We need a four-axis palletizing arm for bagging plants, sold complete with its floor stand and bag gripper. Our customers still stack feed, cement and fertiliser by hand. Think 1,000 a year. Bags weigh up to 40 kg, measure up to 700 x 500 mm and are 110 to 200 mm thick. They arrive on roller tables that are already installed, with 80 mm rollers on a 117 mm pitch. Pallets stand on the floor about 1.6 m from the robot, and stacks go up to 1.8 m.

The rating is 110 kg at the tool face, gripper included, at 2.4 m reach. Speeds are 145°/s at the waist, 110 and 120°/s for the two arm movements and 400°/s for the tool turn. The waist needs at least 300° of travel in all, and the tool 150° each way with air connected. The tool face must be ISO 9409-1-125-6-M10, because some customers bring their own gripper. Our cabinet supplies 400 V, with 3.67 kW average draw. Its cables end in a size 16 B rectangular power plug and 12-pole M25 signal plugs. Air is 6 bar in a 10 mm tube. The arm has to be IP67, since these places are dusty and get hosed down. Keep everything under 1,500 kg and the stand's feet inside a 1 m square. If power fails, the arm must hold its load, and a fitter must be able to release one axis at a time. A full-speed overrun may cost a cheap part, never the arm.

We have what any robot builder has: a machine shop with gear cutting, sheet metal, welding and paint, plus regular foundries, forges, moulders, extruders, printers, board assemblers and drive suppliers.

The designer's answer:

**What the brief comes down to**

A 40 kg bag leaves 70 kg for the gripper. I allow 67.8 kg, so 2.2 kg stays spare. The hard cases are:
- holding 110 kg with the arm stretched out
- braking the waist at full reach
- setting a bag on an empty pallet and on top of a 1.8 m stack
- an overrun at full speed.

Link masses below are estimates.

**Reaching 2.4 m with a level tool**

1. **Links keep the tool level.** A six-axis arm would need two more drives near the wrist, and every 20 kg there costs 20 x 9.81 x 1.025 = 201 N m at the shoulder. Two parallelograms with 300 mm short sides join frame, elbow triangle and wrist instead. Only the tool turn needs a motor out there.

2. **Both arm drives sit on the shoulder line.** One turns the lower arm. The other turns a 400 mm crank, whose rod moves the upper arm's tail. A motor at the elbow is simpler, but its 85 kg adds 85 x 9.81 x 0.945 = 788 N m to the lower arm's drive. That makes at least 3,740 N m, more than the drive can hold for long. Less moving mass also helps the 3.67 kW limit.

3. **The arms are 945 and 1,025 mm.** The controller keeps 25 to 155° between them, because the crank's lever shrinks to 400 x sin 25° = 169 mm at both ends. At 155° the shoulder-to-wrist distance is 1,923 mm. With 260 mm of shoulder offset and 220 mm of wrist offset, reach is 2,403 mm.

4. **A 900 mm pedestal sets the height.** An opening finger dips 590 mm below the tool face and must clear bags already laid, so that face must work from 0.75 to 2.4 m. On the floor it would top out at 491 + 945 + 1,025 x sin 20° = 1,787 mm.

**Torque, axis by axis**

5. **Three equal motors drive waist and arms** (26 N m at standstill, 48 peak), with a smaller one at the wrist. Gear efficiency is taken as 0.85.

| Axis | Needed | Lasting / peak | Motor speed |
|---|---|---|---|
| Waist, 127:1 | about 1,250 kg m² x 3.5 rad/s² = 4,400 N m when starting | 2,809 / 5,187 N m | 3,073 rpm |
| Lower arm, 159:1 | 265 kg x 9.81 x 0.945 m + 490 for the arm = 2,950 N m | 3,513 / 6,487 N m | 2,915 rpm |
| Upper arm, 159:1 | 165 kg x 9.81 x 1.025 m + 220 = 1,880 N m | 3,513 / 6,487 N m | 3,180 rpm |
| Tool, 57:1 | about 12 kg m² x 30 rad/s² = 360 N m when starting | 169 / 484 N m | 3,800 rpm |

The main motors are rated at 3,200 rpm and the small one at 4,000. Cycloidal reducers bring their own main bearings. Each shoulder brake holds 32 x 159 = 5,088 N m.

**Ten lines through a turning waist**

6. **The waist reducer is hollow.** An outside cable loop would swing through 330° among the pallets. Ten lines stand in a ring inside an 80 mm tube, reaching 32.5 mm from its axis where the end collars leave 36. The motor therefore stands beside the axis and drives a 125-tooth gear through a 35-tooth pinion. A clamp ahead of the tube keeps the twist away from the plugs.

**Stopping an overrun**

7. **The arm axes end on polyurethane buffers.** Each is 63 mm across and 50 long, on a cast nose that meets a lug inside the frame's cheek. An estimated 1,070 J squeezes it by 20 mm, so the force rises to 2 x 1,070 / 0.02 = 107 kN, taken as 108. The buffer is bought for 1,100 J, only 3% more, so the sum must be repeated with weighed links. At the waist a 45 mm steel pin is meant to bend, and is then replaced. Whether it yields before frame and base do, and whether noses and lugs stand 108 kN, is still to be worked out.

**Picking bags off rollers**

8. **Two swinging jaws carry seven fingers each, at 117 mm pitch.** A 20 mm finger has 8.5 mm each side between the rollers. Suction would need clean, tight bags. An 80 mm cylinder on a 100 mm lever shuts a jaw with 2,513 N x 0.095 m = 240 N m at 5 bar. Half a bag and one pad, 821 N, need 208 N m even at the finger tips.

9. **Pads press the bag from above with 625 N each.** At full waist speed a bag pulls outward with 40 x 2.53² x 2.4 = 614 N, and about 700 N when braking at 3.5 rad/s² is added. Dusty friction gives 0.4 x 1,250 + 0.3 x 1,642 = 993 N. That is only 993 / 700 = 1.4 times the pull, and a wet bag could be thrown at someone. A 40 x 5 mm steel strip along each pad is therefore turned down past both ends of the bag, to 60 mm below the pad. With no friction at all, each strip takes 350 N on 70 mm, or 24.5 N m, which stresses it to 147 N/mm² of its 355. A bag is let go at least 590 - 495 = 95 mm above its place, so these end guides pass 35 mm over equal bags already stacked. Beside a laid bag the fingers must open above it, which makes the drop 205 to 295 mm, to be tried with full bags.

**Materials and making**

10. **The main links are ductile iron sand castings.** At 1,000 a year patterns pay, and cores give hollow box arms with 11 and 9 mm walls. Welded arms would need long seams and straightening before boring. The 1,500 kg limit allows iron.

- Castings: mostly 1.5° draft and 3 mm of stock on machined faces. Bearing bores that must line up are finished in one set-up where access allows.
- Upper levelling rod, motor rear shields and covers: cast A356.
- Motor housings: sawn from an aluminium extrusion. Front shields are iron, so their bearings stay tight when hot.
- Shafts and pins: mostly turned 42CrMo4. The seal tracks of elbow and motor shafts are induction-hardened and ground.
- Waist gears: hobbed after tempering, so no later quench warps them.
- Connector housing: laser-cut, bent and welded sheet. Pedestal: welded tube and plate, its seats milled after welding.
- Claw: slot profile, laser-cut plate and bent bar.
- Bought: reducers, stators and rotors, brakes, resolvers, bearings, seals, cylinders, valves, connectors and buffers.

**Cables and hoses**

- Lines enter a closed housing behind the base and rise through the waist tube. The shoulder motors' leads leave through windows in the cheeks.
- The wrist motor's lines run inside both arms. The claw's cable and air hose leave the upper arm near the elbow and follow the upper levelling rod. All have slack at the joints, and rubber guards line the cored openings they pass.
- A mast carries the last hose loop, which is laid out for 180° of claw turn each way.

**Order of assembly**

1. Weld and machine the pedestal, and press in its guide sleeves.
2. Join frame, waist reducer, centre gear, stop pin, base and cable tube on a bench. Bolt the unit down and add the waist motor.
3. Fit the connector housing.
4. Hoist the lower arm, with the crank in its foot, between the cheeks. Add reducers, flanges and motors.
5. Hang the upper arm and pin the drive rod.
6. Add the wrist, the upper levelling rod, the triangle and the lower levelling rod, in that order. Push the link and hub caps in by hand on O-rings, so no press load passes through the bearings.
7. Fill with oil, calibrate with gauge pins, then mount the finished claw.

For service, the stop pin drops into a well in the base with the waist at 90°. Motor covers come off without disturbing the brakes.

**Check against the brief**

- Payload and reach: reach met, at 2,403 mm. The drives carry the payload, with 2,950 of 3,513 N m; the strength of arms and bearings must still be calculated.
- Speeds: met by motor speed; cycle time to be tested. Lifting at full stretch takes 2,950 / 159 / 0.85 = 21.8 N m, over the motor's lasting 18 at 3,200 rpm, so its heating needs a sum.
- Bags: thickness met, 87 to 236 mm. Size met, with 722 mm over the row of fingers, 730 mm between the end guides and 770 mm between the fingers' lower bends. Weight still to be checked on the scales: the claw is estimated at 67.8 kg with its end guides, and may weigh 70 kg at most.
- Stacks: met from 1.2 to 2.0 m out, where the arms stand 43 to 136° apart.
- Travel: met at the waist, with 330°. The tool's 180° each way with its hose loop is to be tested.
- Tool face, roller pitch, plugs and air: met, with six M10 on 125 mm, 117 mm, 16 B and M25, and 10 mm.
- Feet: met, 844 mm square.
- Mass: met. It is specified at 1,253 kg, though the castings may bring it to about 1,335.
- Holding: met for the arm, with a brake on each axis and 5,088 N m against 2,950 at the shoulder. The claw holds its bag on trapped air; for how long is to be tested.
- Release: met while the cabinet gives 24 V, with a guarded button for each axis. The buttons need 24 V, so a portable 24 V battery of 2 Ah with its own 16 B plug comes with the robot, and feeds them in the cabinet's place when that supply is off. One brake draws 24 W, or 1 A, so a charge lasts about two hours. The model still lacks this battery and its plug, so release in a power failure stays open until they are added.
- IP67, average power and full-speed overrun: to be tested.

Weak spots:
- Full motor torque with the arms fully folded or stretched could load the crank's support bearing with about 26 kN. The controller therefore allows the upper arm's motor only half its peak there, 3,243 N m at the crank, which halves that load and still exceeds the 1,880 N m needed. A brake that closes there on a moving arm can still load the bearing with about 26 x 5,088 / 6,487 = 20 kN, which is to be checked with its supplier.
- The reducers' cases and screw circles suit this robot, and the motors' peaks exceed the reducers' ratings of 3,136 N m (waist), 4,900 (arms) and 412 (tool). Both need the supplier's agreement.
- The frame's thick waist ring and the upper levelling rod's shank may hide casting voids. First castings should be sectioned.
- The end guides come down between the bags on the rollers. They measure 740 mm over their outer faces, so a 700 mm bag needs 20 mm free at each end, and a shorter one more; whether bags arrive that far apart is still to be checked. A 600 mm bag can slide 65 mm before a guide stops it, and that blow is to be tested. The supplier of the pad cylinders must also confirm that each can take the 350 N sideways.
- The fingers reach 95 mm below the roller tops and need about 860 mm between the table's side frames. The buyer has yet to confirm that room.

design.py (build123d, millimetres) builds the pieces and their assembly, and ends with product, the parts list, where each made piece names the folder of its shop programs. Its other words: bodies: what moves as one, the first standing still; joins: how the copies of a body hold; joints: a tree, each at 0 in the pose drawn; stops: copies that meet at the end of a range; loops: pins that close a linkage; couples: gears, screws, belts and cables; cables: drawn only; order: each copy with the way it comes from, and how far; show: about six seconds of the product at work; stands: false if it is held, hung or bolted down; mounted: what a wall, door or bench holds; yearly: how many are made in a year; spec: the ratings, loads, sizes and flows of such a product; drives: what moves each axis; tools: tool points with their payload; unit: two parts of one bought reducer or screw. Part 1 of 5:

FILE: design.py
"""Four-axis palletizing robot, 110 kg at 2.4 m, on its pedestal and with a bag claw."""

import math
from collections import namedtuple
from contextlib import contextmanager
from functools import cache
from types import SimpleNamespace

from build123d import *


# ---------------------------------------------------------------- skeleton and pose
PEDESTAL_H = 900
SHOULDER = (260, 742.5)  # ahead of the waist axis, above the base's underside
LOWER_ARM, UPPER_ARM, CRANK = 945, 1025, 400
LINK, REAR_LINK_ANGLE, FRONT_LINK_ANGLE = 300, 155, 40  # the short sides of both levelling loops
FLANGE = (220, -251.5)  # from the wrist pivot
POSE_1, POSE_2, POSE_3, POSE_4 = 4, 28.5, 44.5, -4  # axis 2 from upright, axis 3 below level
RANGES = {1: (-165, 165), 2: (-40, 85), 3: (-20, 120), 4: (-300, 300)}
ZEROS = {2: 90, 3: 180}  # where lower arm and crank point in the side view when their axes stand at zero

# ---------------------------------------------------------------- shop sizes
DRAFT = 1.5
STOCK = 3  # on cast faces that are machined
PRINT = 25  # length of a core print
LEAD_IN = 0.8
FIXTURE_HOLE = 8  # for the screws that hold a casting on the fixture plate
TIGHT = 0.04  # a press fit between made pieces
SLIP = 0.04  # a sliding fit
SEAT, LIGHT_SEAT = 0.03, 0.01  # the grip of a pivot's housing on its bearing, N7, and of a ball bearing's seats, k5 and K7
DRAW = 0.5  # a seat ends this far inside the hub that a screw clamps on it
PILOT_PLAY = 0.12  # a spigot in a milled recess
SPIGOT_PLAY = 0.04  # a motor's turned spigots, h7 in H7
CLOSE = 0.02  # a reducer's ground pilot, which with the motor's spigot centres the input gear within 0.03; and a bearing ring that slides
GAUGE_PIN = 12  # the calibration seats, in which a ground pin finds the zero of an axis
PITCH = {3: 0.5, 4: 0.7, 5: 0.8, 6: 1, 8: 1.25, 10: 1.5, 12: 1.75, 16: 2, 20: 2.5, 24: 3}
CLEAR = {3: 3.4, 4: 4.5, 5: 5.5, 6: 6.6, 8: 9, 10: 11, 12: 13.5, 16: 17.5}
HEAD = {3: 5.5, 4: 7, 5: 8.5, 6: 10, 8: 13, 10: 16, 12: 18, 16: 24}  # ISO 4762
COUNTERBORE = {4: 8, 6: 11, 8: 15, 10: 18, 12: 20, 16: 26}  # DIN 974
HEX_KEY = {3: 2.5, 4: 3, 5: 4, 6: 5, 8: 6, 10: 8, 12: 10, 16: 14}
KEY_DEPTHS = {5: (3, 2.3), 6: (3.5, 2.8), 8: (4, 3.3)}  # DIN 6885: t1 in the shaft and t2 in the hub, by the key's width
CORD, CORD_GROOVE = 3, (3.8, 2.3)  # O-rings, ISO 3601 face grooves

# Rolling bearings (ISO 355, ISO 15) and shaft seals (DIN 3760): bore, outside, width
Size = namedtuple("Size", "d D w")
ELBOW_BEARING, ELBOW_SEAL = Size(60, 95, 23), Size(70, 95, 10)
HUB_BEARING, HUB_SEAL = Size(40, 68, 19), Size(50, 68, 8)
LINK_BEARING, LINK_SEAL = Size(30, 55, 17), Size(40, 55, 7)
ROD_BEARING, ROD_PIN_D = Size(45, 85, 28), 40
CRANK_BEARING = Size(60, 95, 18)
TUBE_SEAL = Size(90, 110, 12)
CIRCLIPS = {42: Size(37, 44.5, 1.75), 55: Size(49, 58, 2), 68: Size(61, 71, 2.5), 72: Size(65, 75, 2.5), 85: Size(77, 88.5, 3), 95: Size(86, 98.5, 3)}  # DIN 472, by bore
LOCK_NUTS = {40: Size(40, 58, 9), 60: Size(60, 80, 11)}  # DIN 981, KM 8 and KM 12
FINE, NUT_ROOMS = {40: 1.5, 60: 2}, {40: 74, 60: 94}  # their pitch, and the bores that let their sockets in

# Link and hub caps go on by hand, so that no press works through the bearings: an O-ring on the spigot snaps into a shallow seat in the bore, and seals there.
# level: the ring's middle under the face; gland: from the floor of its groove to that of its seat; rings: their bores as sold, by the bore that is capped
CAP_SNAP = SimpleNamespace(spigot=6, play=0.15, cord=2, level=2.8, groove=2.6, gland=1.7, catch=0.3, rings={LINK_BEARING.D: 51, NUT_ROOMS[40]: 70})


# ---------------------------------------------------------------- outlines and cast bodies
def polar(r, angle, at=(0, 0)):
    return (at[0] + r * math.cos(math.radians(angle)), at[1] + r * math.sin(math.radians(angle)))


def swung(p, angle, at=(0, 0)):
    return polar(p[1], angle + 90, polar(p[0], angle, at))


def circle_of(d, count, first=0, at=(0, 0)):
    return [polar(d / 2, first + 360 * k / count, at) for k in range(count)]


def four(x, y, at=(0, 0)):
    return [(at[0] + i * x, at[1] + j * y) for i, j in ((1, 1), (-1, 1), (-1, -1), (1, -1))]


def shifted(points, by):
    return [(x + by[0], y + by[1]) for x, y in points]


def quartered(points):
    """The points, and the same turned by 90, 180 and 270 degrees."""
    return [(c * x - s * y, s * x + c * y, *rest) for c, s in ((1, 0), (0, 1), (-1, 0), (0, -1)) for x, y, *rest in points]


def corners(points):
    """Wheels for the corners (x, y, radius) of an anticlockwise polygon."""
    wheels = []
    for before, (x, y, r), after in zip(points[-1:] + points, points, points[1:] + points[:1]):
        a, b = ((Vector(*p[:2]) - Vector(x, y)).normalized() for p in (before, after))
        centre = Vector(x, y) + (a + b) * (r / abs(a.cross(b).Z))
        wheels.append((centre.X, centre.Y, math.copysign(r, -a.cross(b).Z)))
    return wheels


def oblong(x0, x1, y0, y1, r):
    return corners([(x0, y0, r), (x1, y0, r), (x1, y1, r), (x0, y1, r)])


def belt(wheels, inset=0.0, z=0.0):
    """Lines and arcs anticlockwise round wheels (x, y, radius); a negative radius is a hollow."""
    wheels, runs, edges = [(Vector(x, y, z), r - inset) for x, y, r in wheels], [], []
    for (a, ra), (b, rb) in zip(wheels, wheels[1:] + wheels[:1]):
        turn = math.atan2((b - a).Y, (b - a).X) - math.acos((ra - rb) / (b - a).length)
        out = Vector(math.cos(turn), math.sin(turn))
        runs.append((a + out * ra, b + out * rb))
    for (p, q), (following, _) in zip(runs, runs[1:] + runs[:1]):
        edges.append(Edge.make_line(p, q))
        if (following - q).length > 1e-6:
            edges.append(Edge.make_tangent_arc(q, q - p, following))
    return Wire(edges)


def taper(height, draft=DRAFT):
    return abs(height) * math.tan(math.radians(draft))


def soften(solid, levels, radius):
    """Rounds the rims that lie at these heights."""
    rims = [e for e in solid.edges() if any(all(abs((e @ t).Z - z) < 1e-4 for t in (0, 0.5)) for z in levels)]
    return solid.fillet(radius, rims) if radius else solid


def slab(wheels, z0, z1, edge=0, parting=None, draft=DRAFT):
    """A cast plate that is widest at its parting (z0 if none is given), with rounded far edges."""
    parting = z0 if parting is None else parting
    solid = Solid.make_loft([belt(wheels, taper(z - parting, draft), z) for z in sorted({z0, parting, z1})], ruled=True)
    return soften(solid, {z0, z1} - {parting}, edge)


def spun(points, at=(0, 0)):
    """A solid of revolution through (radius, z) or (radius, z, rounding), about an upright axis."""
    outline = belt(corners([(*p, 0)[:3] for p in points])) if any(len(p) > 2 for p in points) else Wire.make_polygon(points)
    return Pos(*at) * Rot(0, 0, 7) * Solid.revolve(Plane.XZ * Face(outline), 360, Axis.Z)


def boss(at, d, z0, z1, edge=0, parting=None):
    parting = z0 if parting is None else parting
    levels = sorted({z0, parting, z1})
    return spun([(0, levels[0]), *[(d / 2 - taper(z - parting), z, edge * (z != parting)) for z in levels], (0, levels[-1])], at)


def hole_core(at, d, z0, z1):
    """The core for a bore of d between two machined faces, with a print at each end."""
    r, low, high = d / 2 - STOCK, z0 - STOCK + 1, z1 + STOCK - 1
    return spun([(0, low - PRINT), (r - 2, low - PRINT), (r, low), (r, high), (r - 2, high + PRINT), (0, high + PRINT)], at)


def row_at(rows, x):
    """The row at x, on curves that pass through the given rows and never overshoot them."""
    rates = [[(v - u) / (b[0] - a[0]) for u, v in zip(a, b)] for a, b in zip(rows, rows[1:])]
    slopes = [rates[0], *([2 * p * q / (p + q) if p * q > 0 else 0 for p, q in zip(a, b)] for a, b in zip(rates, rates[1:])), rates[-1]]
    k = max(i for i in range(len(rows) - 1) if rows[i][0] <= x)
    h = rows[k + 1][0] - rows[k][0]
    t = (x - rows[k][0]) / h
    return [(1 + 2 * t) * (1 - t) ** 2 * a + t * (1 - t) ** 2 * h * p + t * t * (3 - 2 * t) * b + t * t * (t - 1) * h * q
            for a, b, p, q in zip(rows[k], rows[k + 1], slopes[k], slopes[k + 1])]


def beam(rows, edge, wall=0, span=None, count=24):
    """A box girder lofted along X through rows (x, y0, y1, half width), drafted from z = 0; with a wall, the room inside it."""
    x0, x1 = span or (rows[0][0], rows[-1][0])
    sections = []
    for k in range(count):
        x, y0, y1, half = row_at(rows, x0 + (x1 - x0) * k / (count - 1))
        y0, y1, half = y0 + wall, y1 - wall, half - wall
        lean = taper(half)
        outline = [(y1, 0, 0), (y1 - lean, half, edge), (y0 + lean, half, edge), (y0, 0, 0), (y0 + lean, -half, edge), (y1 - lean, -half, edge)]
        sections.append(Plane.YZ * belt(corners(outline), z=x))
    return Solid.make_loft(sections)


def blend(solid, radius):
    """Joins the solid to the part that is being built, with a fillet along the seam."""
    add(solid)
    fillet(edges(Select.NEW), radius)


def bent(points, thickness, radius):
    """The section of a strip that is bent along these centre-line corners, with that inside radius."""
    points = [Vector(*p) for p in points]
    ways = [(b - a).normalized() for a, b in zip(points, points[1:])]
    sides = {1: [], -1: []}
    for p, a, b in zip(points, ways[:1] + ways, ways + ways[-1:]):
        turn = a.cross(b).Z
        for side, found in sides.items():
            q = p + Vector(a.Y + b.Y, -a.X - b.X) * (side * thickness / 2 / (1 + a.dot(b)))
            found.append((q.X, q.Y, (radius + thickness * (turn * side > 0)) * (abs(turn) > 1e-9)))
    return Face(belt(corners(sides[1] + sides[-1][::-1])))


def gear_outline(module, teeth, backlash):
    """Involute teeth of 20 degrees, the first on +X."""
    pitch, pressure = module * teeth / 2, math.radians(20)
    base, root, tip = pitch * math.cos(pressure), pitch - 1.25 * module, pitch + module

    def flank(r, tooth, side):
        roll = math.acos(min(base / r, 1))
        half = (math.pi * module / 2 - backlash) / (2 * pitch) + math.tan(pressure) - pressure - math.tan(roll) + roll
        return polar(r, 360 * tooth / teeth + side * math.degrees(half))

    lines = []
    for k in range(teeth):
        lines += [Edge.make_three_point_arc(*(flank(r, k, -1) for r in (root, pitch, tip))), Edge.make_line(flank(tip, k, -1), flank(tip, k, 1)),
                  Edge.make_three_point_arc(*(flank(r, k, 1) for r in (tip, pitch, root))), Edge.make_line(flank(root, k, 1), flank(root, k + 1, -1))]
    return Face(Wire(lines))


# ---------------------------------------------------------------- machined features
# A cut is made from one side of the piece. level is the coordinate of its finished face or mouth on that axis,
# and points are the other two coordinates. inner: the hole that is there before, or what is left standing.
#   face, flat: stock off a round or oblong face (inner: its cutter)     spigot: a face round a pilot     channel: an O-ring groove
#   recess: milled     bore, line: fine-bored, blind or through     groove: inside a bore     slot: a keyseat
#   drill, ream, tap (inner: drilled depth, if it is not three pitches more). A slanted hole is given in a frame of its own.
Cut = namedtuple("Cut", "kind name side level points d depth inner pitch frame", defaults=(STOCK, 0, None, None))
SIDES = {"+X": (1, 0, 0), "-X": (-1, 0, 0), "+Y": (0, 1, 0), "-Y": (0, -1, 0), "+Z": (0, 0, 1), "-Z": (0, 0, -1)}
BOTH = (("+Z", 1), ("-Z", -1))


def mouths(cut):
    """A plane at each mouth of the cut, its z toward the tool."""
    axis = "XYZ".index(cut.side[1])
    planes = [Plane((*p[:axis], cut.level, *p[axis:]), SIDES["+Y" if axis == 0 else "+X"], SIDES[cut.side]) for p in cut.points]
    return planes if cut.frame is None else [Plane(cut.frame * plane.location) for plane in planes]


def tap_drill(cut):
    """Pitch, drill and drilled depth of a tapped hole."""
    pitch = cut.pitch or PITCH[cut.d]
    return pitch, round(cut.d - pitch + 0.01, 1), cut.inner or cut.depth + 3 * pitch


def cutter(cut):
    r, inner, depth = (cut.d / 2 if cut.kind != "flat" else 0), cut.inner / 2, cut.depth
    point = math.tan(math.radians(31))
    mouth = [(r, -LEAD_IN), (r + LEAD_IN + 0.2, 0.2), (0, 0.2)]
    if cut.kind == "flat":
        return Solid.extrude(Face(belt(corners([(*p, inner) for p in four(cut.d[0] / 2, cut.d[1] / 2)]))), (0, 0, depth + 1))
    if cut.kind == "slot":
        return Solid.extrude(Face(belt([(0, r - inner, r), (0, inner - r, r)], z=-depth)), (0, 0, depth + 1))
    if cut.kind == "tap":
        _, drill, drilled = tap_drill(cut)
        core = [(drill / 2, -drilled), (drill / 2, -depth)] if drilled > depth else [(drill / 2, -depth)]
        return spun([(0, -drilled - drill / 2 * point), *core, (r, -depth), (r, 1), (0, 1)])
    return spun({
        "face": [(0, 0), (r, 0), (r, depth + 1), (0, depth + 1)],
        "spigot": [(inner, 0), (r, 0), (r, depth + 0.2), (inner - LEAD_IN - 0.2, depth + 0.2), (inner, depth - LEAD_IN)],
        "channel": [(inner, -depth), (r, -depth), (r, 1), (inner, 1)],
        "recess": [(0, -depth), (r, -depth), *(mouth if inner else [(r, 1), (0, 1)])],
        "bore": [(0, -depth), (r, -depth), *mouth],
        "line": [*[(x, -depth - z) for x, z in mouth[::-1]], *mouth],
        "groove": [(0, -depth), (r, -depth), (r, 0), (0, 0)],
    }.get(cut.kind, [(0, -depth - r * point), (r, -depth), (r, 1), (0, 1)]))


def machine(cuts):
    """Takes the cuts off the part that is being built."""
    for cut in cuts:
        tool = cutter(cut)
        add([plane.location * tool for plane in mouths(cut)], mode=Mode.SUBTRACT)


def faced(name, points, d, z0, z1, bore=0):
    """Both ends of a boss along Z."""
    return [Cut("face", name, side, z, points, d, STOCK, max(bore - 2 * STOCK - 2, 0)) for side, z in (("-Z", z0), ("+Z", z1))]


def clip_grooves(name, points, bore, lows):
    """DIN 472 grooves for circlips whose undersides lie at these heights."""
    clip = CIRCLIPS[bore]
    return [Cut("groove", f"{name} circlip", "+Z", z + clip.w + 0.03, points, clip.D, clip.w + 0.06, bore) for z in lows]


def cap_seat(side, level, points, bore):
    """The seat for a cap's O-ring, in a bore whose mouth lies at this level."""
    c = CAP_SNAP
    return Cut("groove", "cap O-ring", side, level - (c.level - c.cord / 2) * sum(SIDES[side]), points, bore + 2 * c.catch, c.cord, bore)


def fixture_holes(points, depth, *faces):
    return [Cut("drill", "fixture holes", side, level, points, FIXTURE_HOLE, depth) for side, level in faces]


def sunk(name, side, level, points, m, through, sink):
    """Clearance holes with counterbores for ISO 4762 screws."""
    return [Cut("drill", name, side, level, points, CLEAR[m], through), Cut("recess", f"{name} heads", side, level, points, COUNTERBORE[m], sink)]


# A turned piece: where it starts on Z, then (diameter, z at which it ends) outside, and the same for a through bore.
# cone: by how much its radius is less at the start, and over what length.
Turned = namedtuple("Turned", "start outside inside chamfer cone", defaults=((), 0.5, None))


def contour(piece, inside=False):
    """(radius, z) along the outside or the bore, with a chamfer on every edge that stands out."""
    steps, way, c = (piece.inside, -1, piece.chamfer) if inside else (piece.outside, 1, piece.chamfer)
    points, z0 = [], piece.start
    for k, (d, z1) in enumerate(steps):
        first, last = (not 0 <= j < len(steps) or way * (d - steps[j][0]) > 2 * c for j in (k - 1, k + 1))
        points += [(d / 2 - way * c, z0), (d / 2, z0 + c)] if first else [(d / 2, z0)]
        points += [(d / 2, z1 - c), (d / 2 - way * c, z1)] if last else [(d / 2, z1)]
        z0 = z1
    if piece.cone and not inside:
        points[:2] = [*[(r - piece.cone[0], z) for r, z in points[:2]], (points[1][0], piece.start + piece.cone[1])]
    return points


def half_section(piece):
    bore = contour(piece, True) or [(0, piece.start), (0, piece.outside[-1][1])]
    return Plane.XZ * Face(Wire.make_polygon(contour(piece) + bore[::-1]))


def turned(piece, cuts=()):
    with BuildPart() as part:
        revolve(half_section(piece), Axis.Z)
        machine(cuts)
    return part.part


def casting(skin, cores, cuts):
    with BuildPart() as part:
        add(skin)
        for core in cores:
            add(core, mode=Mode.SUBTRACT)
        machine(cuts)
    return part.part


def disc(d, z0, z1, points=((0, 0),), mode=Mode.ADD):
    """Upright cylinders on the part that is being built."""
    with Locations(*[(x, y, (z0 + z1) / 2) for x, y in points]):
        Cylinder(d / 2, abs(z1 - z0), mode=mode)


def block(w, h, z0, z1, at=(0, 0), r=0, mode=Mode.ADD):
    """An upright block on the part that is being built."""
    extrude(Face(belt(oblong(at[0] - w / 2, at[0] + w / 2, at[1] - h / 2, at[1] + h / 2, r), z=z0)), z1 - z0, dir=(0, 0, 1), mode=mode)


def hexagon(flats, z0, z1, mode=Mode.ADD):
    extrude(Face(Wire.make_polygon([(*p, z0) for p in circle_of(flats / math.cos(math.pi / 6), 6)])), z1 - z0, dir=(0, 0, 1), mode=mode)


def pierce(d, z0, z1, points=((0, 0),)):
    disc(d, z0, z1, points, Mode.SUBTRACT)


# ---------------------------------------------------------------- drive sizes
# Servo motors: z = 0 is the flange face and the shaft points to -z. front, back, rim and length are where the
# front shield, housing, rear shield and cover end. shrink keeps the stator tight in its aluminium housing up to 150 C, and the controller trips
# at 130 C in the winding. The front shield is of iron, so that its grip on the locating bearing doesn't fade with heat.
# cable, phases and core_d are the diameters of the motor's cable
MAIN = SimpleNamespace(
    name="Main", half=85, notch=58, circle=200, bolt=12, bolt_length=40, spigot=130, o_ring=136, tie=6, ties=quartered([(75, 34)]), tie_length=130, cover_screw=40,
    front=22, back=125, rim=185, length=225, cover_flat=41, cover_r=42, crown=12, wall=5, stator=145, rotor=100, winding=8, core=42,
    bearing=Size(35, 72, 17), rear_bearing=Size(25, 52, 15), seal=Size(35, 50, 7), end=(24, 40), key=(8, 7, 28), end_screw=10,
    room=134, brake=Size(20, 110, 36), brake_key=(6, 6, 25), brake_screw=(5, 50),
    shrink=0.22, stator_pin=(6, 16), grip=0.02, socket_x=14, socket=20, cable=13, phases=7, core_d=3)
SMALL = SimpleNamespace(
    name="Wrist", half=52, notch=34, circle=120, bolt=8, bolt_length=25, spigot=80, o_ring=86, tie=4, ties=four(46, 20), tie_length=90, cover_screw=30,
    front=16, back=88, rim=134, length=166, cover_flat=22, cover_r=13, crown=5, wall=4, stator=86, rotor=50, winding=11, core=25,
    bearing=Size(20, 42, 12), rear_bearing=Size(15, 32, 9), seal=Size(20, 32, 5), end=(14, 20), key=(5, 5, 14), end_screw=5,
    room=82, brake=Size(14, 62, 28), brake_key=(5, 5, 18), brake_screw=(4, 40),
    shrink=0.14, stator_pin=(4, 12), grip=0.015, socket_x=12, socket=16, cable=10, phases=4, core_d=2)
SPIGOT_H, REGISTER_H, AIR_GAP = 5, 3, 0.8
GEAR_SEAT = -SPIGOT_H - 1  # the shaft's shoulder holds the gear's hub clear of the front shield
BEARING_HUB = 7  # the front shield reaches this far past its bearing, for the circlip
HUB_RELIEF = 1  # the brake's hub stands back from the brake's seat by this, and the seat from the hub
RESOLVER = Size(12, 37, 20)  # size 15
RESOLVER_PLATE, RESOLVER_ROTOR = 2, 24
PHASE_WAY, BRAKE_WAY, SENSOR_WAY, SENSOR_LEAD = -30, -40, -130, 2  # where the leads pass the brake, and the diameter of the temperature sensor's pair
STATOR_LEDGE, SPRING_ROOM = 2, 2  # the stator's shoulder, and the wave spring's room behind the rear bearing
RESOLVER_SOCKET, SOCKET_PITCH, SOCKET_THREAD, PLUG_END = 16, 1.5, 8, 40  # EN 60423 threads
MOTOR_LUG, MOTOR_EARTH = (4, 12), 60  # the earth lug's screw and length, and the angle of its post

# Cycloidal reducers
BIG_GEAR = SimpleNamespace(
    name="Shoulder", motor=MAIN, ratio=159, carrier=240, length=124, case=280, case_from=14, flange=340, flange_z=(119, 131), case_to=131,
    circle=304, count=16, bolt=12, motor_z=184, sun=39, planet=76, face=18, out_bolt=16, out_seat=80,
    out_points=[polar(98, 120 * k + 60 + a) for k in range(3) for a in (-33, -11, 11, 33)])
SMALL_GEAR = SimpleNamespace(
    name="Wrist", motor=SMALL, ratio=57, carrier=135, length=53, case=160, case_from=6, flange=190, flange_z=(9, 71), case_to=77,
    circle=175, count=12, bolt=8, motor_z=96, sun=23, planet=44, face=9, out_bolt=10, out_seat=0, out_points=circle_of(104, 6, 30))
WRIST_SCREW_SEAT = 31

# The hollow waist reducer and its spur stage, at their heights above the base's underside
WAIST = SimpleNamespace(
    ratio=35.6, carrier=290, seat=214, top=346, bore=112, case=330, flange=416, flange_z=(226, 285), head_z=258, case_top=340,
    screws=circle_of(384, 16, 11.25), base_screws=circle_of(236, 12, 15), gear_screws=circle_of(132, 6), hub=152)
MODULE, PINION_TEETH, GEAR_TEETH, BACKLASH = 2.5, 35, 125, 0.1
GEAR_Z = (374, 396)
WAIST_MOTOR_ANGLE, WAIST_MOTOR_Z = 122, 433
WAIST_MOTOR_TURN = 135  # its plugs face away from the crank, past the back of the far cheek
WAIST_MOTOR = polar(MODULE * (PINION_TEETH + GEAR_TEETH) / 2, WAIST_MOTOR_ANGLE)
STOP_X, STOP_D, STOP_Z = 285, 45, (205, 344)
STOP_SOCKET, STOP_SCREW = 70, (8, 35)
Plug = namedtuple("Plug", "d pitch length head collar key")
PLUG, DRAIN_PLUG, WRIST_PLUG = Plug(20, 1.5, 14, 26, 4, 10), Plug(16, 1.5, 12, 21, 3, 8), Plug(10, 1, 8, 14, 3, 5)  # DIN 908
WAIST_O_RING, CARRIER_O_RING, TUBE_O_RING, OUTPUT_O_RINGS, WRIST_O_RING = 345, 136, 98, (136, 224), 145  # bores


def o_ring_groove(name, side, level, at, bore):
    outside = bore + 2 * CORD
    return Cut("channel", f"{name} O-ring", side, level, [at], outside, CORD_GROOVE[1], outside - 2 * CORD_GROOVE[0])


def oil_port(name, side, level, at, plug, sink, passage):
    """A sunk seat, the plug's thread, and a passage (diameter, depth) behind it."""
    seat = level - sink * sum(SIDES[side])
    return [Cut("recess", f"{name} seat", side, level, [at], plug.head + 2, sink),
            Cut("tap", f"{name} plug", side, seat, [at], plug.d, plug.length + 2 * plug.pitch, pitch=plug.pitch),
            Cut("drill", f"{name} passage", side, seat, [at], *passage)]


WRIST_DRAIN = oil_port("drain", "+X", SMALL_GEAR.flange / 2, (0, 19), WRIST_PLUG, 1, (6, 20))  # just over the output seal

# ---------------------------------------------------------------- base
BASE_X, BASE_Y, BASE_RIM, BASE_TOP, FOOT_TOP, BOLT_SEAT = 380, 360, 10, 222, 42, 38
BASE_SKIN = [(0, BASE_RIM), (335, BASE_RIM), (304, 170, 16), (216, 184, 10), (212, BASE_TOP + STOCK),
             (WAIST.carrier / 2 - STOCK, BASE_TOP + STOCK), (WAIST.carrier / 2 - STOCK - 1, WAIST.seat + STOCK), (0, WAIST.seat + STOCK)]
BASE_CEILING = 184
BASE_ROOM = [(0, -PRINT), (316, -PRINT), (319, BASE_RIM), (291, 155, 12), (180, 168, 20), (160, BASE_CEILING - STOCK, 10), (0, BASE_CEILING - STOCK)]
FOOT = [(262, 150, 4), (BASE_X, 200, 14), (BASE_X, 290, 30), (305, BASE_Y, 30), (196, BASE_Y, 14), (152, 262, 4)]
FOOT_RIBS = [((150, 235), (205, 352)), ((245, 152), (372, 208))]
RIB_T, RIB_TOP = 22, 166
BASE_BOLTS = [polar(400, 90 * k + 45 + a) for k in range(4) for a in (-7.5, 7.5)]  # M24 on a circle of 800
BASE_BOLT_HOLE, BASE_PAD = 30, 74
EARTH_HOLES = four(305, 305)
TUNNEL_Y, TUNNEL_TOP, TUNNEL_ROOM = 162, 180, (92, 150)
NECK_PAD, NECK_PADS = (205, 258, -28, 28, 187), 16
BOND_SCREW = (-364, 118)  # the outside earth point, on the tunnel's roof
STOP_LUG = (-332, -229, -40, 40, 262)
PIN_WELL = SimpleNamespace(half=45, back=250, floor=122, wall=14)  # with axis 1 at 90 the stop pin drops into it, and comes out sideways
HOUSING_SCREWS = four(110, 55, (0, 95))
TUBE_SCREWS = circle_of(114, 4, 45)
EARTH_SCREW = (-110, 95)
RIM_NOTCH = (16, 8)  # lets water out from under the base
GUIDES, GUIDE_D, GUIDE_Z = BASE_BOLTS[::4], 35, (-8, 14)  # two sleeves round opposite bolts locate the base
STUD_AT, STUD_D, STUD_H, STUD_SHANK, STUD_BOSS = (226, 0), 28, 32, 16, 38  # the calibration stud of axis 1
SUMP_R, DRAIN_Z, DRAIN_SEAT = 57, 199, 200  # the waist's oil leaves under the reducer's bore
WAIST_DRAIN = oil_port("drain", "+Y", DRAIN_SEAT + 22, (0, DRAIN_Z), DRAIN_PLUG, 22, (14.5, DRAIN_SEAT - SUMP_R - 3))
BASE_HOLES = [Cut("drill", "sump", "+Z", WAIST.seat, [(0, SUMP_R)], 13, 19), *WAIST_DRAIN[1:],
              Cut("ream", "calibration stud", "+Z", BASE_TOP, [STUD_AT], GAUGE_PIN, STUD_SHANK + 3), Cut("tap", "outside earth point", "+Z", TUNNEL_TOP, [BOND_SCREW], 8, 17)]
BASE_JIG = [Cut("tap", "earth points", "+Z", FOOT_TOP, EARTH_HOLES, 8, FOOT_TOP - BASE_RIM + 3, FOOT_TOP - BASE_RIM + 6)]
BASE_CUTS = [
    Cut("face", "foot pads", "-Z", 0, BASE_BOLTS, BASE_PAD + 2, STOCK, BASE_BOLT_HOLE - 2),
    Cut("bore", "guide sleeves", "-Z", 0, GUIDES, GUIDE_D + 2 * TIGHT, GUIDE_Z[1] + 2, BASE_BOLT_HOLE),
    Cut("face", "screw seat", "-Z", BASE_CEILING, [(0, 0)], 280, STOCK, 80),
    Cut("tap", "cable tube screws", "-Z", BASE_CEILING, TUBE_SCREWS, 6, 14),
    o_ring_groove("cable tube", "-Z", BASE_CEILING, (0, 0), TUBE_O_RING),
    Cut("face", "neck", "+Z", BASE_TOP, [(0, 0)], 430, STOCK, 280),
    Cut("face", "stud boss", "+Z", BASE_TOP, [STUD_AT], STUD_BOSS + 6),
    WAIST_DRAIN[0],
    Cut("recess", "reducer seat", "+Z", BASE_TOP, [(0, 0)], WAIST.carrier, BASE_TOP - WAIST.seat, 80),
    o_ring_groove("reducer", "+Z", WAIST.seat, (0, 0), CARRIER_O_RING),
    Cut("bore", "cable tube seat", "+Z", WAIST.seat, [(0, 0)], TUBE_SEAL.d, WAIST.seat - BASE_CEILING + 1, 80),
    Cut("drill", "reducer screws", "+Z", WAIST.seat, WAIST.base_screws, CLEAR[16], WAIST.seat - BASE_CEILING + 1),
    Cut("recess", "washer seats", "+Z", FOOT_TOP, BASE_BOLTS, 52, FOOT_TOP - BOLT_SEAT),
    Cut("flat", "housing face", "-X", -BASE_X, [(0, 95)], (2 * TUNNEL_Y + 20, TUNNEL_TOP + 16), 2 * STOCK, 50),
    Cut("tap", "housing screws", "-X", -BASE_X, HOUSING_SCREWS, 8, 17),
    Cut("tap", "earth screw", "-X", -BASE_X, [EARTH_SCREW], 5, 12),
]


def foot_rib(root, toe):
    """A rib that falls from the body's shoulder to the edge of a foot."""
    run = Vector(*toe) - Vector(*root)
    with BuildPart() as rib:
        add(slab(oblong(0, run.length + 20, -RIB_T / 2 - 2, RIB_T / 2 + 2, 6), BASE_RIM, RIB_TOP + 4))
        side = Face(Wire.make_polygon([(4, 0), (run.length - 4, 0), (run.length - 4, FOOT_TOP - 3), (22, RIB_TOP), (4, RIB_TOP)]))
        extrude(Plane.XZ * side, RIB_T, both=True, mode=Mode.INTERSECT)
        fillet(rib.edges().sort_by(SortBy.LENGTH)[-2:], 6)
    return Plane(root, run, (0, 0, 1)).location * rib.part


def pin_well(wall=0):
    """The pocket in the far side of the body; with a wall, its bulge inside."""
    w = PIN_WELL
    return slab(oblong(-w.half - wall, w.half + wall, w.back - wall, BASE_Y + 40, 30 + wall), BASE_CEILING + 6, w.floor - wall, 6 + wall, draft=2)


@cache
def base_skin():
    with BuildPart() as foot:
        add(slab(corners(FOOT), BASE_RIM, FOOT_TOP, 3))
        add([foot_rib(*ends) for ends in FOOT_RIBS])
        mirror(about=Plane.XZ)
        mirror(about=Plane.YZ)
    with BuildPart() as base:
        add(spun(BASE_SKIN))
        add(slab(oblong(-BASE_X - 5.5, -225, -TUNNEL_Y, TUNNEL_Y, 16), BASE_RIM, TUNNEL_TOP, 3, draft=1.1))
        add(foot.part)
        add(slab(oblong(*STOP_LUG[:4], 12), 165, STOP_LUG[4], 6))
        with PolarLocations(0, NECK_PADS, 180 / NECK_PADS):
            add(slab(oblong(*NECK_PAD[:4], 8), 172, NECK_PAD[4], 2))
        add(boss(STUD_AT, STUD_BOSS + 2, 172, BASE_TOP + STOCK - 1))
        add([boss(at, BASE_PAD, BASE_RIM, -STOCK) for at in BASE_BOLTS])
        add(pin_well(), mode=Mode.SUBTRACT)
    return base.part


def base_cores():
    bolts = [hole_core(at, BASE_BOLT_HOLE + 2 * STOCK, 0, BOLT_SEAT) for at in BASE_BOLTS]
    with BuildPart() as room:
        add([spun(BASE_ROOM), hole_core((0, 0), TUBE_SEAL.d, BASE_CEILING - 8, WAIST.seat)])
        add(pin_well(PIN_WELL.wall), mode=Mode.SUBTRACT)
        add(slab(oblong(-BASE_X - 40, -200, -TUNNEL_ROOM[0], TUNNEL_ROOM[0], 20), 2 - PRINT, TUNNEL_ROOM[1], 12, BASE_RIM))
        add(slab(oblong(-BASE_X + 26, -200, 18 - TUNNEL_Y, TUNNEL_Y - 18, 20), 4 - PRINT, TUNNEL_ROOM[1] + 3, 12, BASE_RIM))
        add(slab(oblong(-RIM_NOTCH[0] / 2, RIM_NOTCH[0] / 2, -BASE_Y + 10, BASE_Y - 10, 7), 6 - PRINT, BASE_RIM + RIM_NOTCH[1], 5, BASE_RIM))
    return [room.part, *bolts]


def make_base():
    return casting(base_skin(), base_cores(), BASE_JIG + BASE_CUTS + BASE_HOLES)


# ---------------------------------------------------------------- frame
CHEEK_IN, CHEEK_OUT, DECK, DECK_UNDER = 190, 250, (411, 430), 396
HORN = polar(LINK, REAR_LINK_ANGLE, SHOULDER)
CHEEK_FRONT = [(24, 418, 10), (364, 418, 10), (384, 565, 200), (436, 680, 200), (468, 892, 42), (320, 922, 200)]
NEAR_CHEEK = corners(CHEEK_FRONT + [(150, 922, 200), (-82, 908, 40), (24, 730, 220)])
FAR_CHEEK = corners(CHEEK_FRONT + [(96, 922, 30), (24, 700, 220)])
CHEEK_WINDOW = [(192, 484, 33), (298, 484, 33)]
CHEEK_HEEL = corners([(-8, 414, 5), (84, 414, 5), (84, 430, 5), (42, 466, 5), (26, 466, 5), (22, 432, 20), (-8, 428, 5)])  # blends the cheek's back into the deck
HEEL_IN, HEEL_OUT = CHEEK_IN - 30, CHEEK_OUT - 11
LIFTING_HOLE, BRACKET_HOLE = (426, 846, 38), (432, 810)
FRAME_RING = [(0, WAIST.flange_z[1] - STOCK), (238, WAIST.flange_z[1] - STOCK), (238, 350, 8), (197, 353, 6), (197, DECK[0], 3),
              (206, DECK[0], 3), (206, DECK[1], 5), (68, DECK[1], 3), (66, 443, 4), (0, 443)]
GEAR_ROOM = [(0, 250), (WAIST.case / 2 - STOCK, 250), (WAIST.case / 2 - STOCK, 300), (172, 310), (172, 345), (181, 356), (181, DECK[0] + 2, 3),
             (TUBE_SEAL.d / 2 + 3, DECK[0] + 2), (TUBE_SEAL.d / 2 + 3, 470), (0, 470)]
PINION_FLOOR = 366
STOP_BLOCK = (185, 372, -62, 62)
STOP_BLOCK_POCKET, STOP_BLOCK_WINDOW = (212, 344, 362, 386), (205, 255, 358, 391)
FRAME_PLUGS = [(-120, -80), (0, -120)]  # filler and vent
WAIST_MOTOR_SCREWS, SCREW_BOSS = circle_of(MAIN.circle, 4, 0, WAIST_MOTOR), (26, 400)  # bosses keep their holes out of the oil
HARNESS_CLAMP = SimpleNamespace(x=250, z=DECK[1] + 3, size=(20, 90, 30), level=14, screws=(-36, 36))
BUNDLE_Z = CHEEK_WINDOW[0][1]
BUNDLE_CLAMP = SimpleNamespace(x=135, size=(30, 190, 65), level=BUNDLE_Z - HARNESS_CLAMP.z, screws=(-85, 85))  # ends the waist's twist in all ten lines
PIN_SHANK, PIN_SCREW = 15, (12, 90)
CHEEK_FLOAT = 0.6  # the near reducer finds its place on the crank's bearing before its screws are tightened
# Lower arm and crank each have a cast nose with a buffer on either flank, which meets a lug inside the cheek just past the end of the range.
# An overrun at full speed and load, 1070 J with the weight's work, squeezes it by 20 (6.5 degrees) with 108 kN at the end
NOSE = SimpleNamespace(r=(147, 210), half=27, z=(84, 186), root=85, web=120, free=0.5, angles={2: 146, 3: 85})
END_BUFFER = SimpleNamespace(d=63, length=50, r=175, z=154, stud=(10, 15))
NOSE_FLANK = NOSE.half - taper(END_BUFFER.z - NOSE.z[0])
LUG_FACE, LUG_Z, BUTTRESS_Z = NOSE_FLANK + END_BUFFER.length, 125, 141  # the reducers' discs pass the buttresses when the arm is hoisted in
END_LUG = [(128, LUG_FACE), (202, LUG_FACE), (202, 130), (108, 130)]
BUTTRESS = [(124, 82), (198, 82), (198, 215), (40, 215), (62, 136)]
LOWER_ROD_SEAT = CHEEK_OUT + 25  # so far out that the rod passes over the shoulder flange in an overrun
SHOULDER_GAUGES = {2: polar(190, NOSE.angles[2]), 3: (200, 45)}  # on lower arm and crank; at zero they face their seats in the far cheek


def pin_seat(name, side, level, at, through=0):
    """The seat and the tapped hole for a levelling pin; through: the boss's thickness, if the hole comes out."""
    floor, left = level - (PIN_SHANK + 1) * sum(SIDES[side]), through - PIN_SHANK - 1
    return [Cut("bore", f"{name} pin seat", side, level, [at], LINK_BEARING.d, PIN_SHANK + 1),
            Cut("tap", f"{name} pin screw", side, floor, [at], PIN_SCREW[0], *((left + 4, left + 7) if through else (27,)))]


FRAME_FIXTURE = fixture_holes([polar(225, angle) for angle in (165, 235)], 76, ("-Z", WAIST.flange_z[1] - STOCK)) + fixture_holes([(300, -130), (300, 130)], 40, ("-Z", DECK_UNDER))
FRAME_JIG = [Cut("tap", "harness clamp", "+Z", HARNESS_CLAMP.z, [(HARNESS_CLAMP.x, y) for y in HARNESS_CLAMP.screws], 6, 13),
             Cut("tap", "bundle clamp", "+Z", HARNESS_CLAMP.z, [(BUNDLE_CLAMP.x, y) for y in BUNDLE_CLAMP.screws], 8, 18)]
STOP_SCREW_HOLE = Cut("drill", "stop pin screw", "+Z", HARNESS_CLAMP.z, [(STOP_X, 0)], CLEAR[STOP_SCREW[0]], HARNESS_CLAMP.z - STOP_Z[1] - STOP_SOCKET + 1)
WAIST_GAUGE = polar(STUD_AT[0], 2 * math.degrees(math.asin((STUD_D + GAUGE_PIN) / 4 / STUD_AT[0])))  # at zero its pin touches the base's stud
FRAME_HOLES = [STOP_SCREW_HOLE, Cut("tap", "bracket hole", "-Y", 2 - CHEEK_OUT, [BRACKET_HOLE], 6, 12),
               Cut("ream", "calibration seat", "-Z", WAIST.flange_z[1] - STOCK, [WAIST_GAUGE], GAUGE_PIN, 24),
               Cut("ream", "calibration seats", "+Y", CHEEK_OUT - 2, [swung(at, ZEROS[axis], SHOULDER) for axis, at in SHOULDER_GAUGES.items()], GAUGE_PIN, CHEEK_OUT - CHEEK_IN)]
FRAME_CUTS = [
    Cut("face", "reducer face", "-Z", WAIST.flange_z[1], [(0, 0)], WAIST.flange + 8, STOCK, 320),
    Cut("recess", "reducer pilot", "-Z", WAIST.flange_z[1], [(0, 0)], WAIST.case, 22, WAIST.case - 2 * STOCK),
    Cut("tap", "reducer screws", "-Z", WAIST.flange_z[1], WAIST.screws, 16, 32),
    o_ring_groove("reducer", "-Z", WAIST.flange_z[1], (0, 0), WAIST_O_RING),
    Cut("recess", "tube seal seat", "-Z", DECK[0] + 2, [(0, 0)], TUBE_SEAL.D, TUBE_SEAL.w, TUBE_SEAL.d + 6),
    Cut("face", "stop pin seat", "-Z", STOP_Z[1], [(STOP_X, 0)], 56),
    Cut("bore", "stop pin socket", "-Z", STOP_Z[1], [(STOP_X, 0)], STOP_D, STOP_SOCKET, STOP_D - 2 * STOCK),
    Cut("face", "waist motor seat", "+Z", WAIST_MOTOR_Z, [WAIST_MOTOR], 232, STOCK, 120),
    Cut("recess", "waist motor pilot", "+Z", WAIST_MOTOR_Z, [WAIST_MOTOR], MAIN.spigot - SPIGOT_PLAY + PILOT_PLAY, 8, MAIN.spigot - 2 * STOCK),
    o_ring_groove("waist motor", "+Z", WAIST_MOTOR_Z, WAIST_MOTOR, MAIN.o_ring),
    Cut("tap", "waist motor screws", "+Z", WAIST_MOTOR_Z, WAIST_MOTOR_SCREWS, MAIN.bolt, 21),
    Cut("recess", "oil plug seat", "+Z", DECK[1], FRAME_PLUGS, 30, 2),
    Cut("tap", "oil plug", "+Z", DECK[1] - 2, FRAME_PLUGS, PLUG.d, 19, 22, PLUG.pitch),
    Cut("face", "horn", "-Y", -LOWER_ROD_SEAT, [HORN], 78),
    *pin_seat("horn", "-Y", -LOWER_ROD_SEAT, HORN),
    *[cut for side, y, play in (("-Y", -CHEEK_OUT, CHEEK_FLOAT), ("+Y", CHEEK_OUT, 0)) for cut in (
        Cut("face", "shoulder face", side, y, [SHOULDER], BIG_GEAR.flange + 2, STOCK, 270),
        Cut("recess", "shoulder pilot", side, y, [SHOULDER], BIG_GEAR.case + play, CHEEK_OUT - CHEEK_IN + 1, BIG_GEAR.case - 2 * STOCK),
        Cut("tap", "shoulder screws", side, y, circle_of(BIG_GEAR.circle, BIG_GEAR.count, 11.25, SHOULDER), BIG_GEAR.bolt, 27))],
]


def end_lugs(axis, outline, way):
    """The two lugs that end the travel of a shoulder axis, each with a buttress along the cheek's edge."""
    within = slab([(x, y, r + 3) for x, y, r in outline], way * (CHEEK_IN + 12), way * (LUG_Z - 2))
    for end, past in zip(RANGES[axis], (1, -1)):
        turn = Pos(*SHOULDER) * Rot(0, 0, ZEROS[axis] + NOSE.angles[axis] - end + past * NOSE.free)
        for points, top in ((END_LUG, LUG_Z), (BUTTRESS, BUTTRESS_Z)):
            root = [(x, past * (y - taper(CHEEK_IN + 10 - END_BUFFER.z)), 3) for x, y in points[::past]]
            yield turn * slab(corners(root), way * (CHEEK_IN + 10), way * top, 1) & within


def cheek(outline, way):
    """A cheek with its seat for the reducer, in the side view; way is 1 toward the viewer."""
    with BuildPart() as side:
        add(slab(outline, way * CHEEK_IN, way * (CHEEK_OUT - 2), 7, way * (CHEEK_IN + 12)))
        add(boss(SHOULDER, BIG_GEAR.flange - 2, way * (CHEEK_OUT - 14), way * (CHEEK_OUT + STOCK)))
        add(slab(CHEEK_WINDOW, way * CHEEK_OUT, way * (CHEEK_IN - 2)), mode=Mode.SUBTRACT)
        fillet(side.edges(Select.NEW), 4)
        add(slab(CHEEK_HEEL, way * HEEL_IN, way * HEEL_OUT, 2, way * (CHEEK_IN + 12)))
        add(list(end_lugs(3 if way > 0 else 2, outline, way)))
        add(boss(SHOULDER, BIG_GEAR.case - 2 * STOCK + 2, way * (CHEEK_OUT + 5), way * (CHEEK_IN - 2)), mode=Mode.SUBTRACT)
        add(boss(LIFTING_HOLE[:2], LIFTING_HOLE[2], way * CHEEK_OUT, way * (CHEEK_IN - 2)), mode=Mode.SUBTRACT)
    return Plane.XZ * side.part


@cache
def frame_skin():
    pad = Pos(*WAIST_MOTOR) * Rot(0, 0, 45)
    with BuildPart() as frame:
        add(spun(FRAME_RING))
        add(slab(oblong(40, 361, 4 - CHEEK_OUT, CHEEK_OUT - 4, 34), DECK[1] + 3, DECK_UNDER, 5, draft=32))
        add([cheek(NEAR_CHEEK, 1), cheek(FAR_CHEEK, -1)])
        add(Plane.XZ * boss(HORN, 74, CHEEK_OUT - 14, LOWER_ROD_SEAT + STOCK))
        add(pad * slab(oblong(-100, 100, -100, 100, 22), 352, DECK[1] - 2, 6, 362))
        add(pad * slab(oblong(-MAIN.half - 1, MAIN.half + 1, -MAIN.half - 1, MAIN.half + 1, 18), DECK[1] - 6, WAIST_MOTOR_Z + STOCK))
        add(slab(oblong(*STOP_BLOCK, 20), 402, STOP_Z[1] - STOCK, 6, draft=6))
        add(boss((STOP_X, 0), STOP_D - 4, STOP_Z[1] - STOCK - 1, STOP_Z[1] + STOP_SOCKET - 2, 3), mode=Mode.SUBTRACT)
        add(Plane.XZ * slab(oblong(*STOP_BLOCK_WINDOW, 8), -70, 70, 0, 0, -DRAFT), mode=Mode.SUBTRACT)
        for way in (1, -1):
            add(Plane.XZ * slab(oblong(*STOP_BLOCK_POCKET, 6), way * 70, way * 36), mode=Mode.SUBTRACT)
            root = [(way * (CHEEK_IN + 8), DECK[1] - 2), (way * (CHEEK_IN + 8), DECK[1] + 26), (way * (CHEEK_IN - 20), DECK[1] - 2)]
            extrude(Plane.YZ.offset(70) * Face(Wire.make_polygon(root)), 275, dir=(1, 0, 0))
    return frame.part


def frame_cores():
    r = MAIN.spigot / 2 - STOCK
    bosses = [boss(at, SCREW_BOSS[0], DECK[0] + 4, SCREW_BOSS[1], 3) for at in WAIST_MOTOR_SCREWS]
    return [spun(GEAR_ROOM) + spun([(0, PINION_FLOOR), (r, PINION_FLOOR, 6), (r, 470), (0, 470)], WAIST_MOTOR) - bosses]


def make_frame():
    return casting(frame_skin(), frame_cores(), FRAME_FIXTURE + FRAME_JIG + FRAME_CUTS + FRAME_HOLES)


# ---------------------------------------------------------------- lower arm
# The links are drawn in the side view: x along the link from its first pivot, z along the pivots toward the viewer.
OUTPUT_Z = CHEEK_OUT - BIG_GEAR.flange_z[0]  # the shoulder reducers' output faces
OUTPUT_PILOT, OUTPUT_TAPS = 5, (23.2, 26.4)  # tapped and drilled blind, so that no oil passes
LOWER_ROWS = [(0, -138, 110, 121), (100, -142, 84, 121), (190, -142, 52, 121), (285, -139, 36, 119), (510, -127, 33, 112),
              (675, -112, 39, 115), (800, -94, 54, 123), (890, -74, 63, 125), (LOWER_ARM, -63, 63, 125)]
LOWER_WALL, LOWER_ROOM = 11, (60, 725)
FOOT_D, FOOT_ROOM, FOOT_FLOOR, FOOT_RIM = 286, 236, -88, NOSE.z[0] - 6
FOOT_GAP = [(30, -60, 20), (150, 0, 60), (270, 118, 20), (100, 200, 20), (-200, 200, 20), (-200, -150, 20)]  # the crank swings here
FOOT_TRIM = (10, 84, -160, -100)  # blunts the wall that runs out beside the crank's disc
FORK_ROOT, FORK_IN, FORK_OUT, FORK_END, FORK_BOSS = 745, 74, 135, 136, 110
FOLD_RELIEF = [(520, -146, 4), (790, -146, 10), (790, -74, 10)]  # the upper arm folds into it
FORK_WINDOW = -40  # the middle of the harness's way into the fork
LOWER_WINDOW = corners([(435, -84, 20), (647, -66, 20), (647, -11, 20), (435, -17, 20)])
LOWER_CABLE_HOLE, LOWER_BACK_HOLE = (135, 225), (455, 535)
# With 22 degrees between the arms the crank's heel meets the first buffer, and with 158 the upper arm's tail meets the second
Buffer = namedtuple("Buffer", "x seat width height slope")
BUFFERS = {"Crank buffer": Buffer(325, 44, 130, 42, 0), "Buffer": Buffer(706, 45, 100, 34, 13)}
BUFFER_LENGTH, BUFFER_PLATE, BUFFER_SCREWS = 96, 6, [(-38, -30), (-38, 30)]
UPPER_PAD = 18  # the upper buffer's pad keeps this thickness up to the fork's root, through which it is fed
ELBOW_SEAT = 74  # the shaft's press seat in the near fork, through which its seal track passes untouched
ELBOW_NUT_Z, NUT_DRAW = -110, 3  # the sleeve stands this far out of the fork, so that the nut bears on it alone
JOURNAL_FLOAT = 2  # the crank's bearing may slide this far either way in the foot
LOWER_CLAMP, LOWER_CLAMP_RIB = (sum(LOWER_BACK_HOLE) / 2, -98), 14  # the harness clamp's rib inside the front wall, thin enough to freeze with it

def nose(axis, way):
    """The nose, on a web and a stem that grow out of the reducer's disc."""
    n = NOSE
    web = corners([(40, -n.root, 10), (100, -n.root, 20), (175, 3 - n.half, 6), (175, n.half - 3, 6), (100, n.root, 20), (40, n.root, 10)])
    with BuildPart() as part:
        add(slab(web, way * n.z[0], way * n.web, 3))
        add(slab(oblong(100, END_BUFFER.r, 2 - n.half, n.half - 2, 5), way * n.z[0], way * (OUTPUT_Z + OUTPUT_PILOT - 2), 3))
        add(slab(oblong(*n.r, -n.half, n.half, 5), way * n.z[0], way * n.z[1], 2))
    return Rot(0, 0, n.angles[axis]) * part.part


def buffer_taps(axis, way):
    """Square to the nose's drafted flanks."""
    flanks = [Rot(0, 0, NOSE.angles[axis]) * Pos(END_BUFFER.r, k * NOSE_FLANK, way * END_BUFFER.z) * Rot(k * (way * DRAFT - 90), 0, 0) for k in (1, -1)]
    return [Cut("tap", "end buffer", "+Z", 0, [(0, 0)], END_BUFFER.stud[0], END_BUFFER.stud[1] + 1, frame=flank) for flank in flanks]


LOWER_ARM_FIXTURE = fixture_holes([(178, -105), (178, 18), (860, -45), (860, 25)], 56, ("+Z", 126), ("-Z", -126))
LOWER_ARM_HOLES = [Cut("tap", "harness clamp", "+Y", LOWER_CLAMP[1], [(LOWER_CLAMP[0], z) for z in HARNESS_CLAMP.screws], 6, 13),
                   Cut("ream", "calibration seat", "-Z", -NOSE.z[1], [SHOULDER_GAUGES[2]], GAUGE_PIN, 20), *buffer_taps(2, -1)]
LOWER_ARM_CUTS = [
    Cut("face", "foot", "-Z", -OUTPUT_Z - OUTPUT_PILOT, [(0, 0)], FOOT_D, STOCK, 60),
    Cut("recess", "reducer seat", "-Z", -OUTPUT_Z - OUTPUT_PILOT, [(0, 0)], BIG_GEAR.carrier, OUTPUT_PILOT, 70),
    Cut("tap", "reducer screws", "-Z", -OUTPUT_Z, BIG_GEAR.out_points, BIG_GEAR.out_bolt, *OUTPUT_TAPS),
    *[o_ring_groove("reducer", "-Z", -OUTPUT_Z, (0, 0), bore) for bore in OUTPUT_O_RINGS],
    *faced("elbow boss", [(LOWER_ARM, 0)], FORK_BOSS + 4, -FORK_OUT, FORK_OUT, ELBOW_SEAL.d),
    Cut("bore", "lock nut room", "-Z", -FORK_OUT, [(LOWER_ARM, 0)], NUT_ROOMS[60], FORK_OUT + ELBOW_NUT_Z + NUT_DRAW, ELBOW_SEAL.d - 2 * STOCK),
    Cut("line", "elbow sleeve", "+Z", FORK_OUT, [(LOWER_ARM, 0)], ELBOW_SEAL.d, 2 * FORK_OUT, ELBOW_SEAL.d - 2 * STOCK),
    Cut("bore", "elbow shaft", "+Z", FORK_OUT, [(LOWER_ARM, 0)], ELBOW_SEAT, FORK_OUT - FORK_IN + 2, ELBOW_SEAL.d - 1),
    Cut("bore", "crank bearing", "+Z", FOOT_FLOOR, [(0, 0)], CRANK_BEARING.D + CLOSE, CRANK_BEARING.w + 2 * JOURNAL_FLOAT, 76),
    *[cut for b in BUFFERS.values() for cut in (
        Cut("flat", "buffer seat", "+Y", b.seat, [(b.x, 0)], (BUFFER_LENGTH + 10, b.width + 12), 2 * STOCK, 18),
        Cut("tap", "buffer screws", "+Y", b.seat, shifted(BUFFER_SCREWS, (b.x, 0)), 8, 16))],
]


@cache
def lower_arm_skin():
    elbow = (LOWER_ARM, 0)
    with BuildPart() as arm:
        add(beam(LOWER_ROWS, 18))
        add(boss((0, 0), FOOT_D, -OUTPUT_Z - OUTPUT_PILOT - STOCK, FOOT_RIM + 8, 0, 0))
        add(nose(2, -1))
        add(boss(elbow, FORK_END, -127, 127, 8, 0))
        add([boss(elbow, FORK_BOSS, way * 120, way * (FORK_OUT + STOCK)) for way in (1, -1)])
        for b in BUFFERS.values():
            add(slab(oblong(b.x - BUFFER_LENGTH / 2 - 2, b.x + BUFFER_LENGTH / 2 + 2, 24, b.seat + STOCK, 5), -b.width / 2 - 2, b.width / 2 + 2, 0, 0))
    return arm.part


@cache
def lower_arm_cores():
    r, b = FOOT_ROOM / 2, BUFFERS["Buffer"]
    with BuildPart() as room:
        add(beam(LOWER_ROWS, 10, LOWER_WALL, LOWER_ROOM))
        pierce(FOOT_ROOM - 8, -OUTPUT_Z, FOOT_FLOOR - 6)
        add(slab(oblong(LOWER_CLAMP[0] - LOWER_CLAMP_RIB / 2, LOWER_CLAMP[0] + LOWER_CLAMP_RIB / 2, -125, LOWER_CLAMP[1], 2), -48, 48, 0, 0, 0), mode=Mode.SUBTRACT)
        add(slab(oblong(b.x - BUFFER_LENGTH / 2, FORK_ROOT, b.seat - UPPER_PAD, b.seat, 2), -b.width / 2, b.width / 2, 0, 0, 0), mode=Mode.SUBTRACT)
        add(Pos(0, LOWER_WALL) * slab(corners(FOLD_RELIEF), -FORK_IN - 8, FORK_IN + 8, 0, 0, 0), mode=Mode.SUBTRACT)
        add(slab(LOWER_WINDOW, -150, 150, 0, 0, 1))
        add(slab(oblong(*LOWER_CABLE_HOLE, -185, -100, 20), -45, 45, 16, 0))
        add(slab(oblong(*LOWER_BACK_HOLE, 0, 70, 20), -55, 55, 16, 0))
        add(slab(oblong(LOWER_ROOM[1] - 40, FORK_ROOT + 40, FORK_WINDOW - 32, FORK_WINDOW + 32, 20), -45, 45, 16, 0))
        add(slab(oblong(FORK_ROOT, LOWER_ARM + 110, -150, 115, 26), -FORK_IN, FORK_IN, 20, 0))
        add(slab(corners(FOLD_RELIEF), 4 - FORK_IN, FORK_IN - 4, 2, 0))
        add(spun([(0, -165), (36, -165), (38, -135), (38, FOOT_FLOOR), (r, FOOT_FLOOR, 10), (r, FOOT_RIM), (FOOT_D / 2 + 4, FOOT_RIM),
                  (FOOT_D / 2 + 2, 150), (0, 150)]))
        add(slab(corners(FOOT_GAP), -38, 140, 8, 0))
        add(slab(oblong(*FOOT_TRIM, 6), FOOT_RIM, 140))
    return [room.part, hole_core((LOWER_ARM, 0), ELBOW_SEAL.d, -FORK_OUT, FORK_OUT)]


def make_lower_arm():
    return casting(lower_arm_skin(), lower_arm_cores(), LOWER_ARM_FIXTURE + LOWER_ARM_CUTS + LOWER_ARM_HOLES)


# ---------------------------------------------------------------- crank and drive rod
CLEVIS = SimpleNamespace(d=116, out=66, gap=32, pad=28, pad_d=54, head=70, sink=6, keeper=44)  # the forks that hold the drive rod
CRANK_LEVER = [(0, 0, 84), (238, -205, -205), (CRANK, 0, 52), (285, 38, 62)]
CRANK_FORK, CRANK_WINDOW = [(CRANK, 0, CLEVIS.d / 2), (280, 50, 54), (290, 8, 32)], (282, 50, 62)
CRANK_HALF, CRANK_HUB, CRANK_DISC, CRANK_END, DISC_BACK = 27, 132, 270, -80, 98
JOURNAL_DEPTH = 50
CRANK_KEEPER, TAIL_KEEPER = 125, 0


def clevis_cuts(x, keeper):
    at, d = [(x, 0)], ROD_PIN_D
    return [*faced("fork", at, CLEVIS.d, -CLEVIS.out, CLEVIS.out),
            Cut("recess", "pin head", "+Z", CLEVIS.out, at, CLEVIS.head + 1, CLEVIS.sink, d - 2 * STOCK),
            Cut("line", "rod pin", "+Z", CLEVIS.out - CLEVIS.sink, at, d, 2 * CLEVIS.out - CLEVIS.sink, d - 2 * STOCK),
            *[Cut("groove", "inner face of the fork", side, way * CLEVIS.pad, at, CLEVIS.pad_d + 2, 5, d) for side, way in BOTH],
            Cut("tap", "keeper screw", "+Z", CLEVIS.out, [polar(CLEVIS.keeper, keeper, at[0])], 8, 17)]


def clevis_bosses(x):
    return [boss((x, 0), CLEVIS.d - 8, way * (CLEVIS.out - 14), way * (CLEVIS.out + STOCK)) for way in (1, -1)]


def clevis_cores(x, gap):
    with BuildPart() as core:
        add(slab(corners(gap), -CLEVIS.gap, CLEVIS.gap, 6, 0))
        pad = [(0, CLEVIS.pad - 2), (CLEVIS.pad_d / 2 - 4, CLEVIS.pad - 2), (CLEVIS.pad_d / 2 + 10, CLEVIS.gap + 1), (0, CLEVIS.gap + 1)]  # its slope leads the rod in
        add([spun([(r, way * z) for r, z in pad], (x, 0)) for way in (1, -1)], mode=Mode.SUBTRACT)
    return [core.part, hole_core((x, 0), ROD_PIN_D, -CLEVIS.out, CLEVIS.out)]


CRANK_FIXTURE = fixture_holes([(156, 12), (150, 66)], 2 * CRANK_HALF + 2, ("+Z", CRANK_HALF)) + fixture_holes([(346, 56)], 36, ("+Z", CLEVIS.out), ("-Z", -CLEVIS.out))
CRANK_HOLES = [Cut("ream", "calibration seat", "-Z", -CRANK_HALF, [SHOULDER_GAUGES[3]], GAUGE_PIN, 20), *buffer_taps(3, 1)]
CRANK_CUTS = [
    Cut("face", "hub", "-Z", CRANK_END, [(0, 0)], CRANK_HUB, STOCK, 50),
    Cut("bore", "journal seat", "-Z", CRANK_END, [(0, 0)], CRANK_BEARING.d, JOURNAL_DEPTH + 1, CRANK_BEARING.d - 2 * STOCK),
    Cut("face", "disc", "+Z", OUTPUT_Z + OUTPUT_PILOT, [(0, 0)], CRANK_DISC + 2, STOCK, 50),
    Cut("recess", "reducer seat", "+Z", OUTPUT_Z + OUTPUT_PILOT, [(0, 0)], BIG_GEAR.carrier, OUTPUT_PILOT, 50),
    Cut("tap", "reducer screws", "+Z", OUTPUT_Z, BIG_GEAR.out_points, BIG_GEAR.out_bolt, *OUTPUT_TAPS),
    *[o_ring_groove("reducer", "+Z", OUTPUT_Z, (0, 0), bore) for bore in OUTPUT_O_RINGS],
    *clevis_cuts(CRANK, CRANK_KEEPER),
]


@cache
def crank_skin():
    with BuildPart() as crank:
        add(slab(CRANK_LEVER, -CRANK_HALF, CRANK_HALF, 8, 0))
        blend(boss((0, 0), CRANK_HUB, CRANK_END - STOCK, DISC_BACK + 4, 0, 0), 6)
        blend(boss((0, 0), CRANK_DISC, DISC_BACK, OUTPUT_Z + OUTPUT_PILOT + STOCK), 12)
        add(nose(3, 1))
        add(slab(CRANK_FORK, 3 - CLEVIS.out, CLEVIS.out - 3, 8, 0))
        add(clevis_bosses(CRANK))
    return crank.part


def crank_cores():
    gap = [(270, -90, 10), (CRANK + 90, -90, 10), (CRANK + 90, 120, 10), (350, 120, 10), (328, 20, 30), (270, -10, 10)]
    return [*clevis_cores(CRANK, gap), hole_core(CRANK_WINDOW[:2], CRANK_WINDOW[2], -CLEVIS.out, CLEVIS.out),
            hole_core((0, 0), CRANK_BEARING.d, CRANK_END, OUTPUT_Z + OUTPUT_PILOT)]


def make_crank():
    return casting(crank_skin(), crank_cores(), CRANK_FIXTURE + CRANK_CUTS + CRANK_HOLES)


Rod = namedtuple("Rod", "length eye width bore outline half clips flute rib caps", defaults=((), ()))  # caps: the side on which each eye is capped
LINK_EYE, LINK_GAP = 56, 3
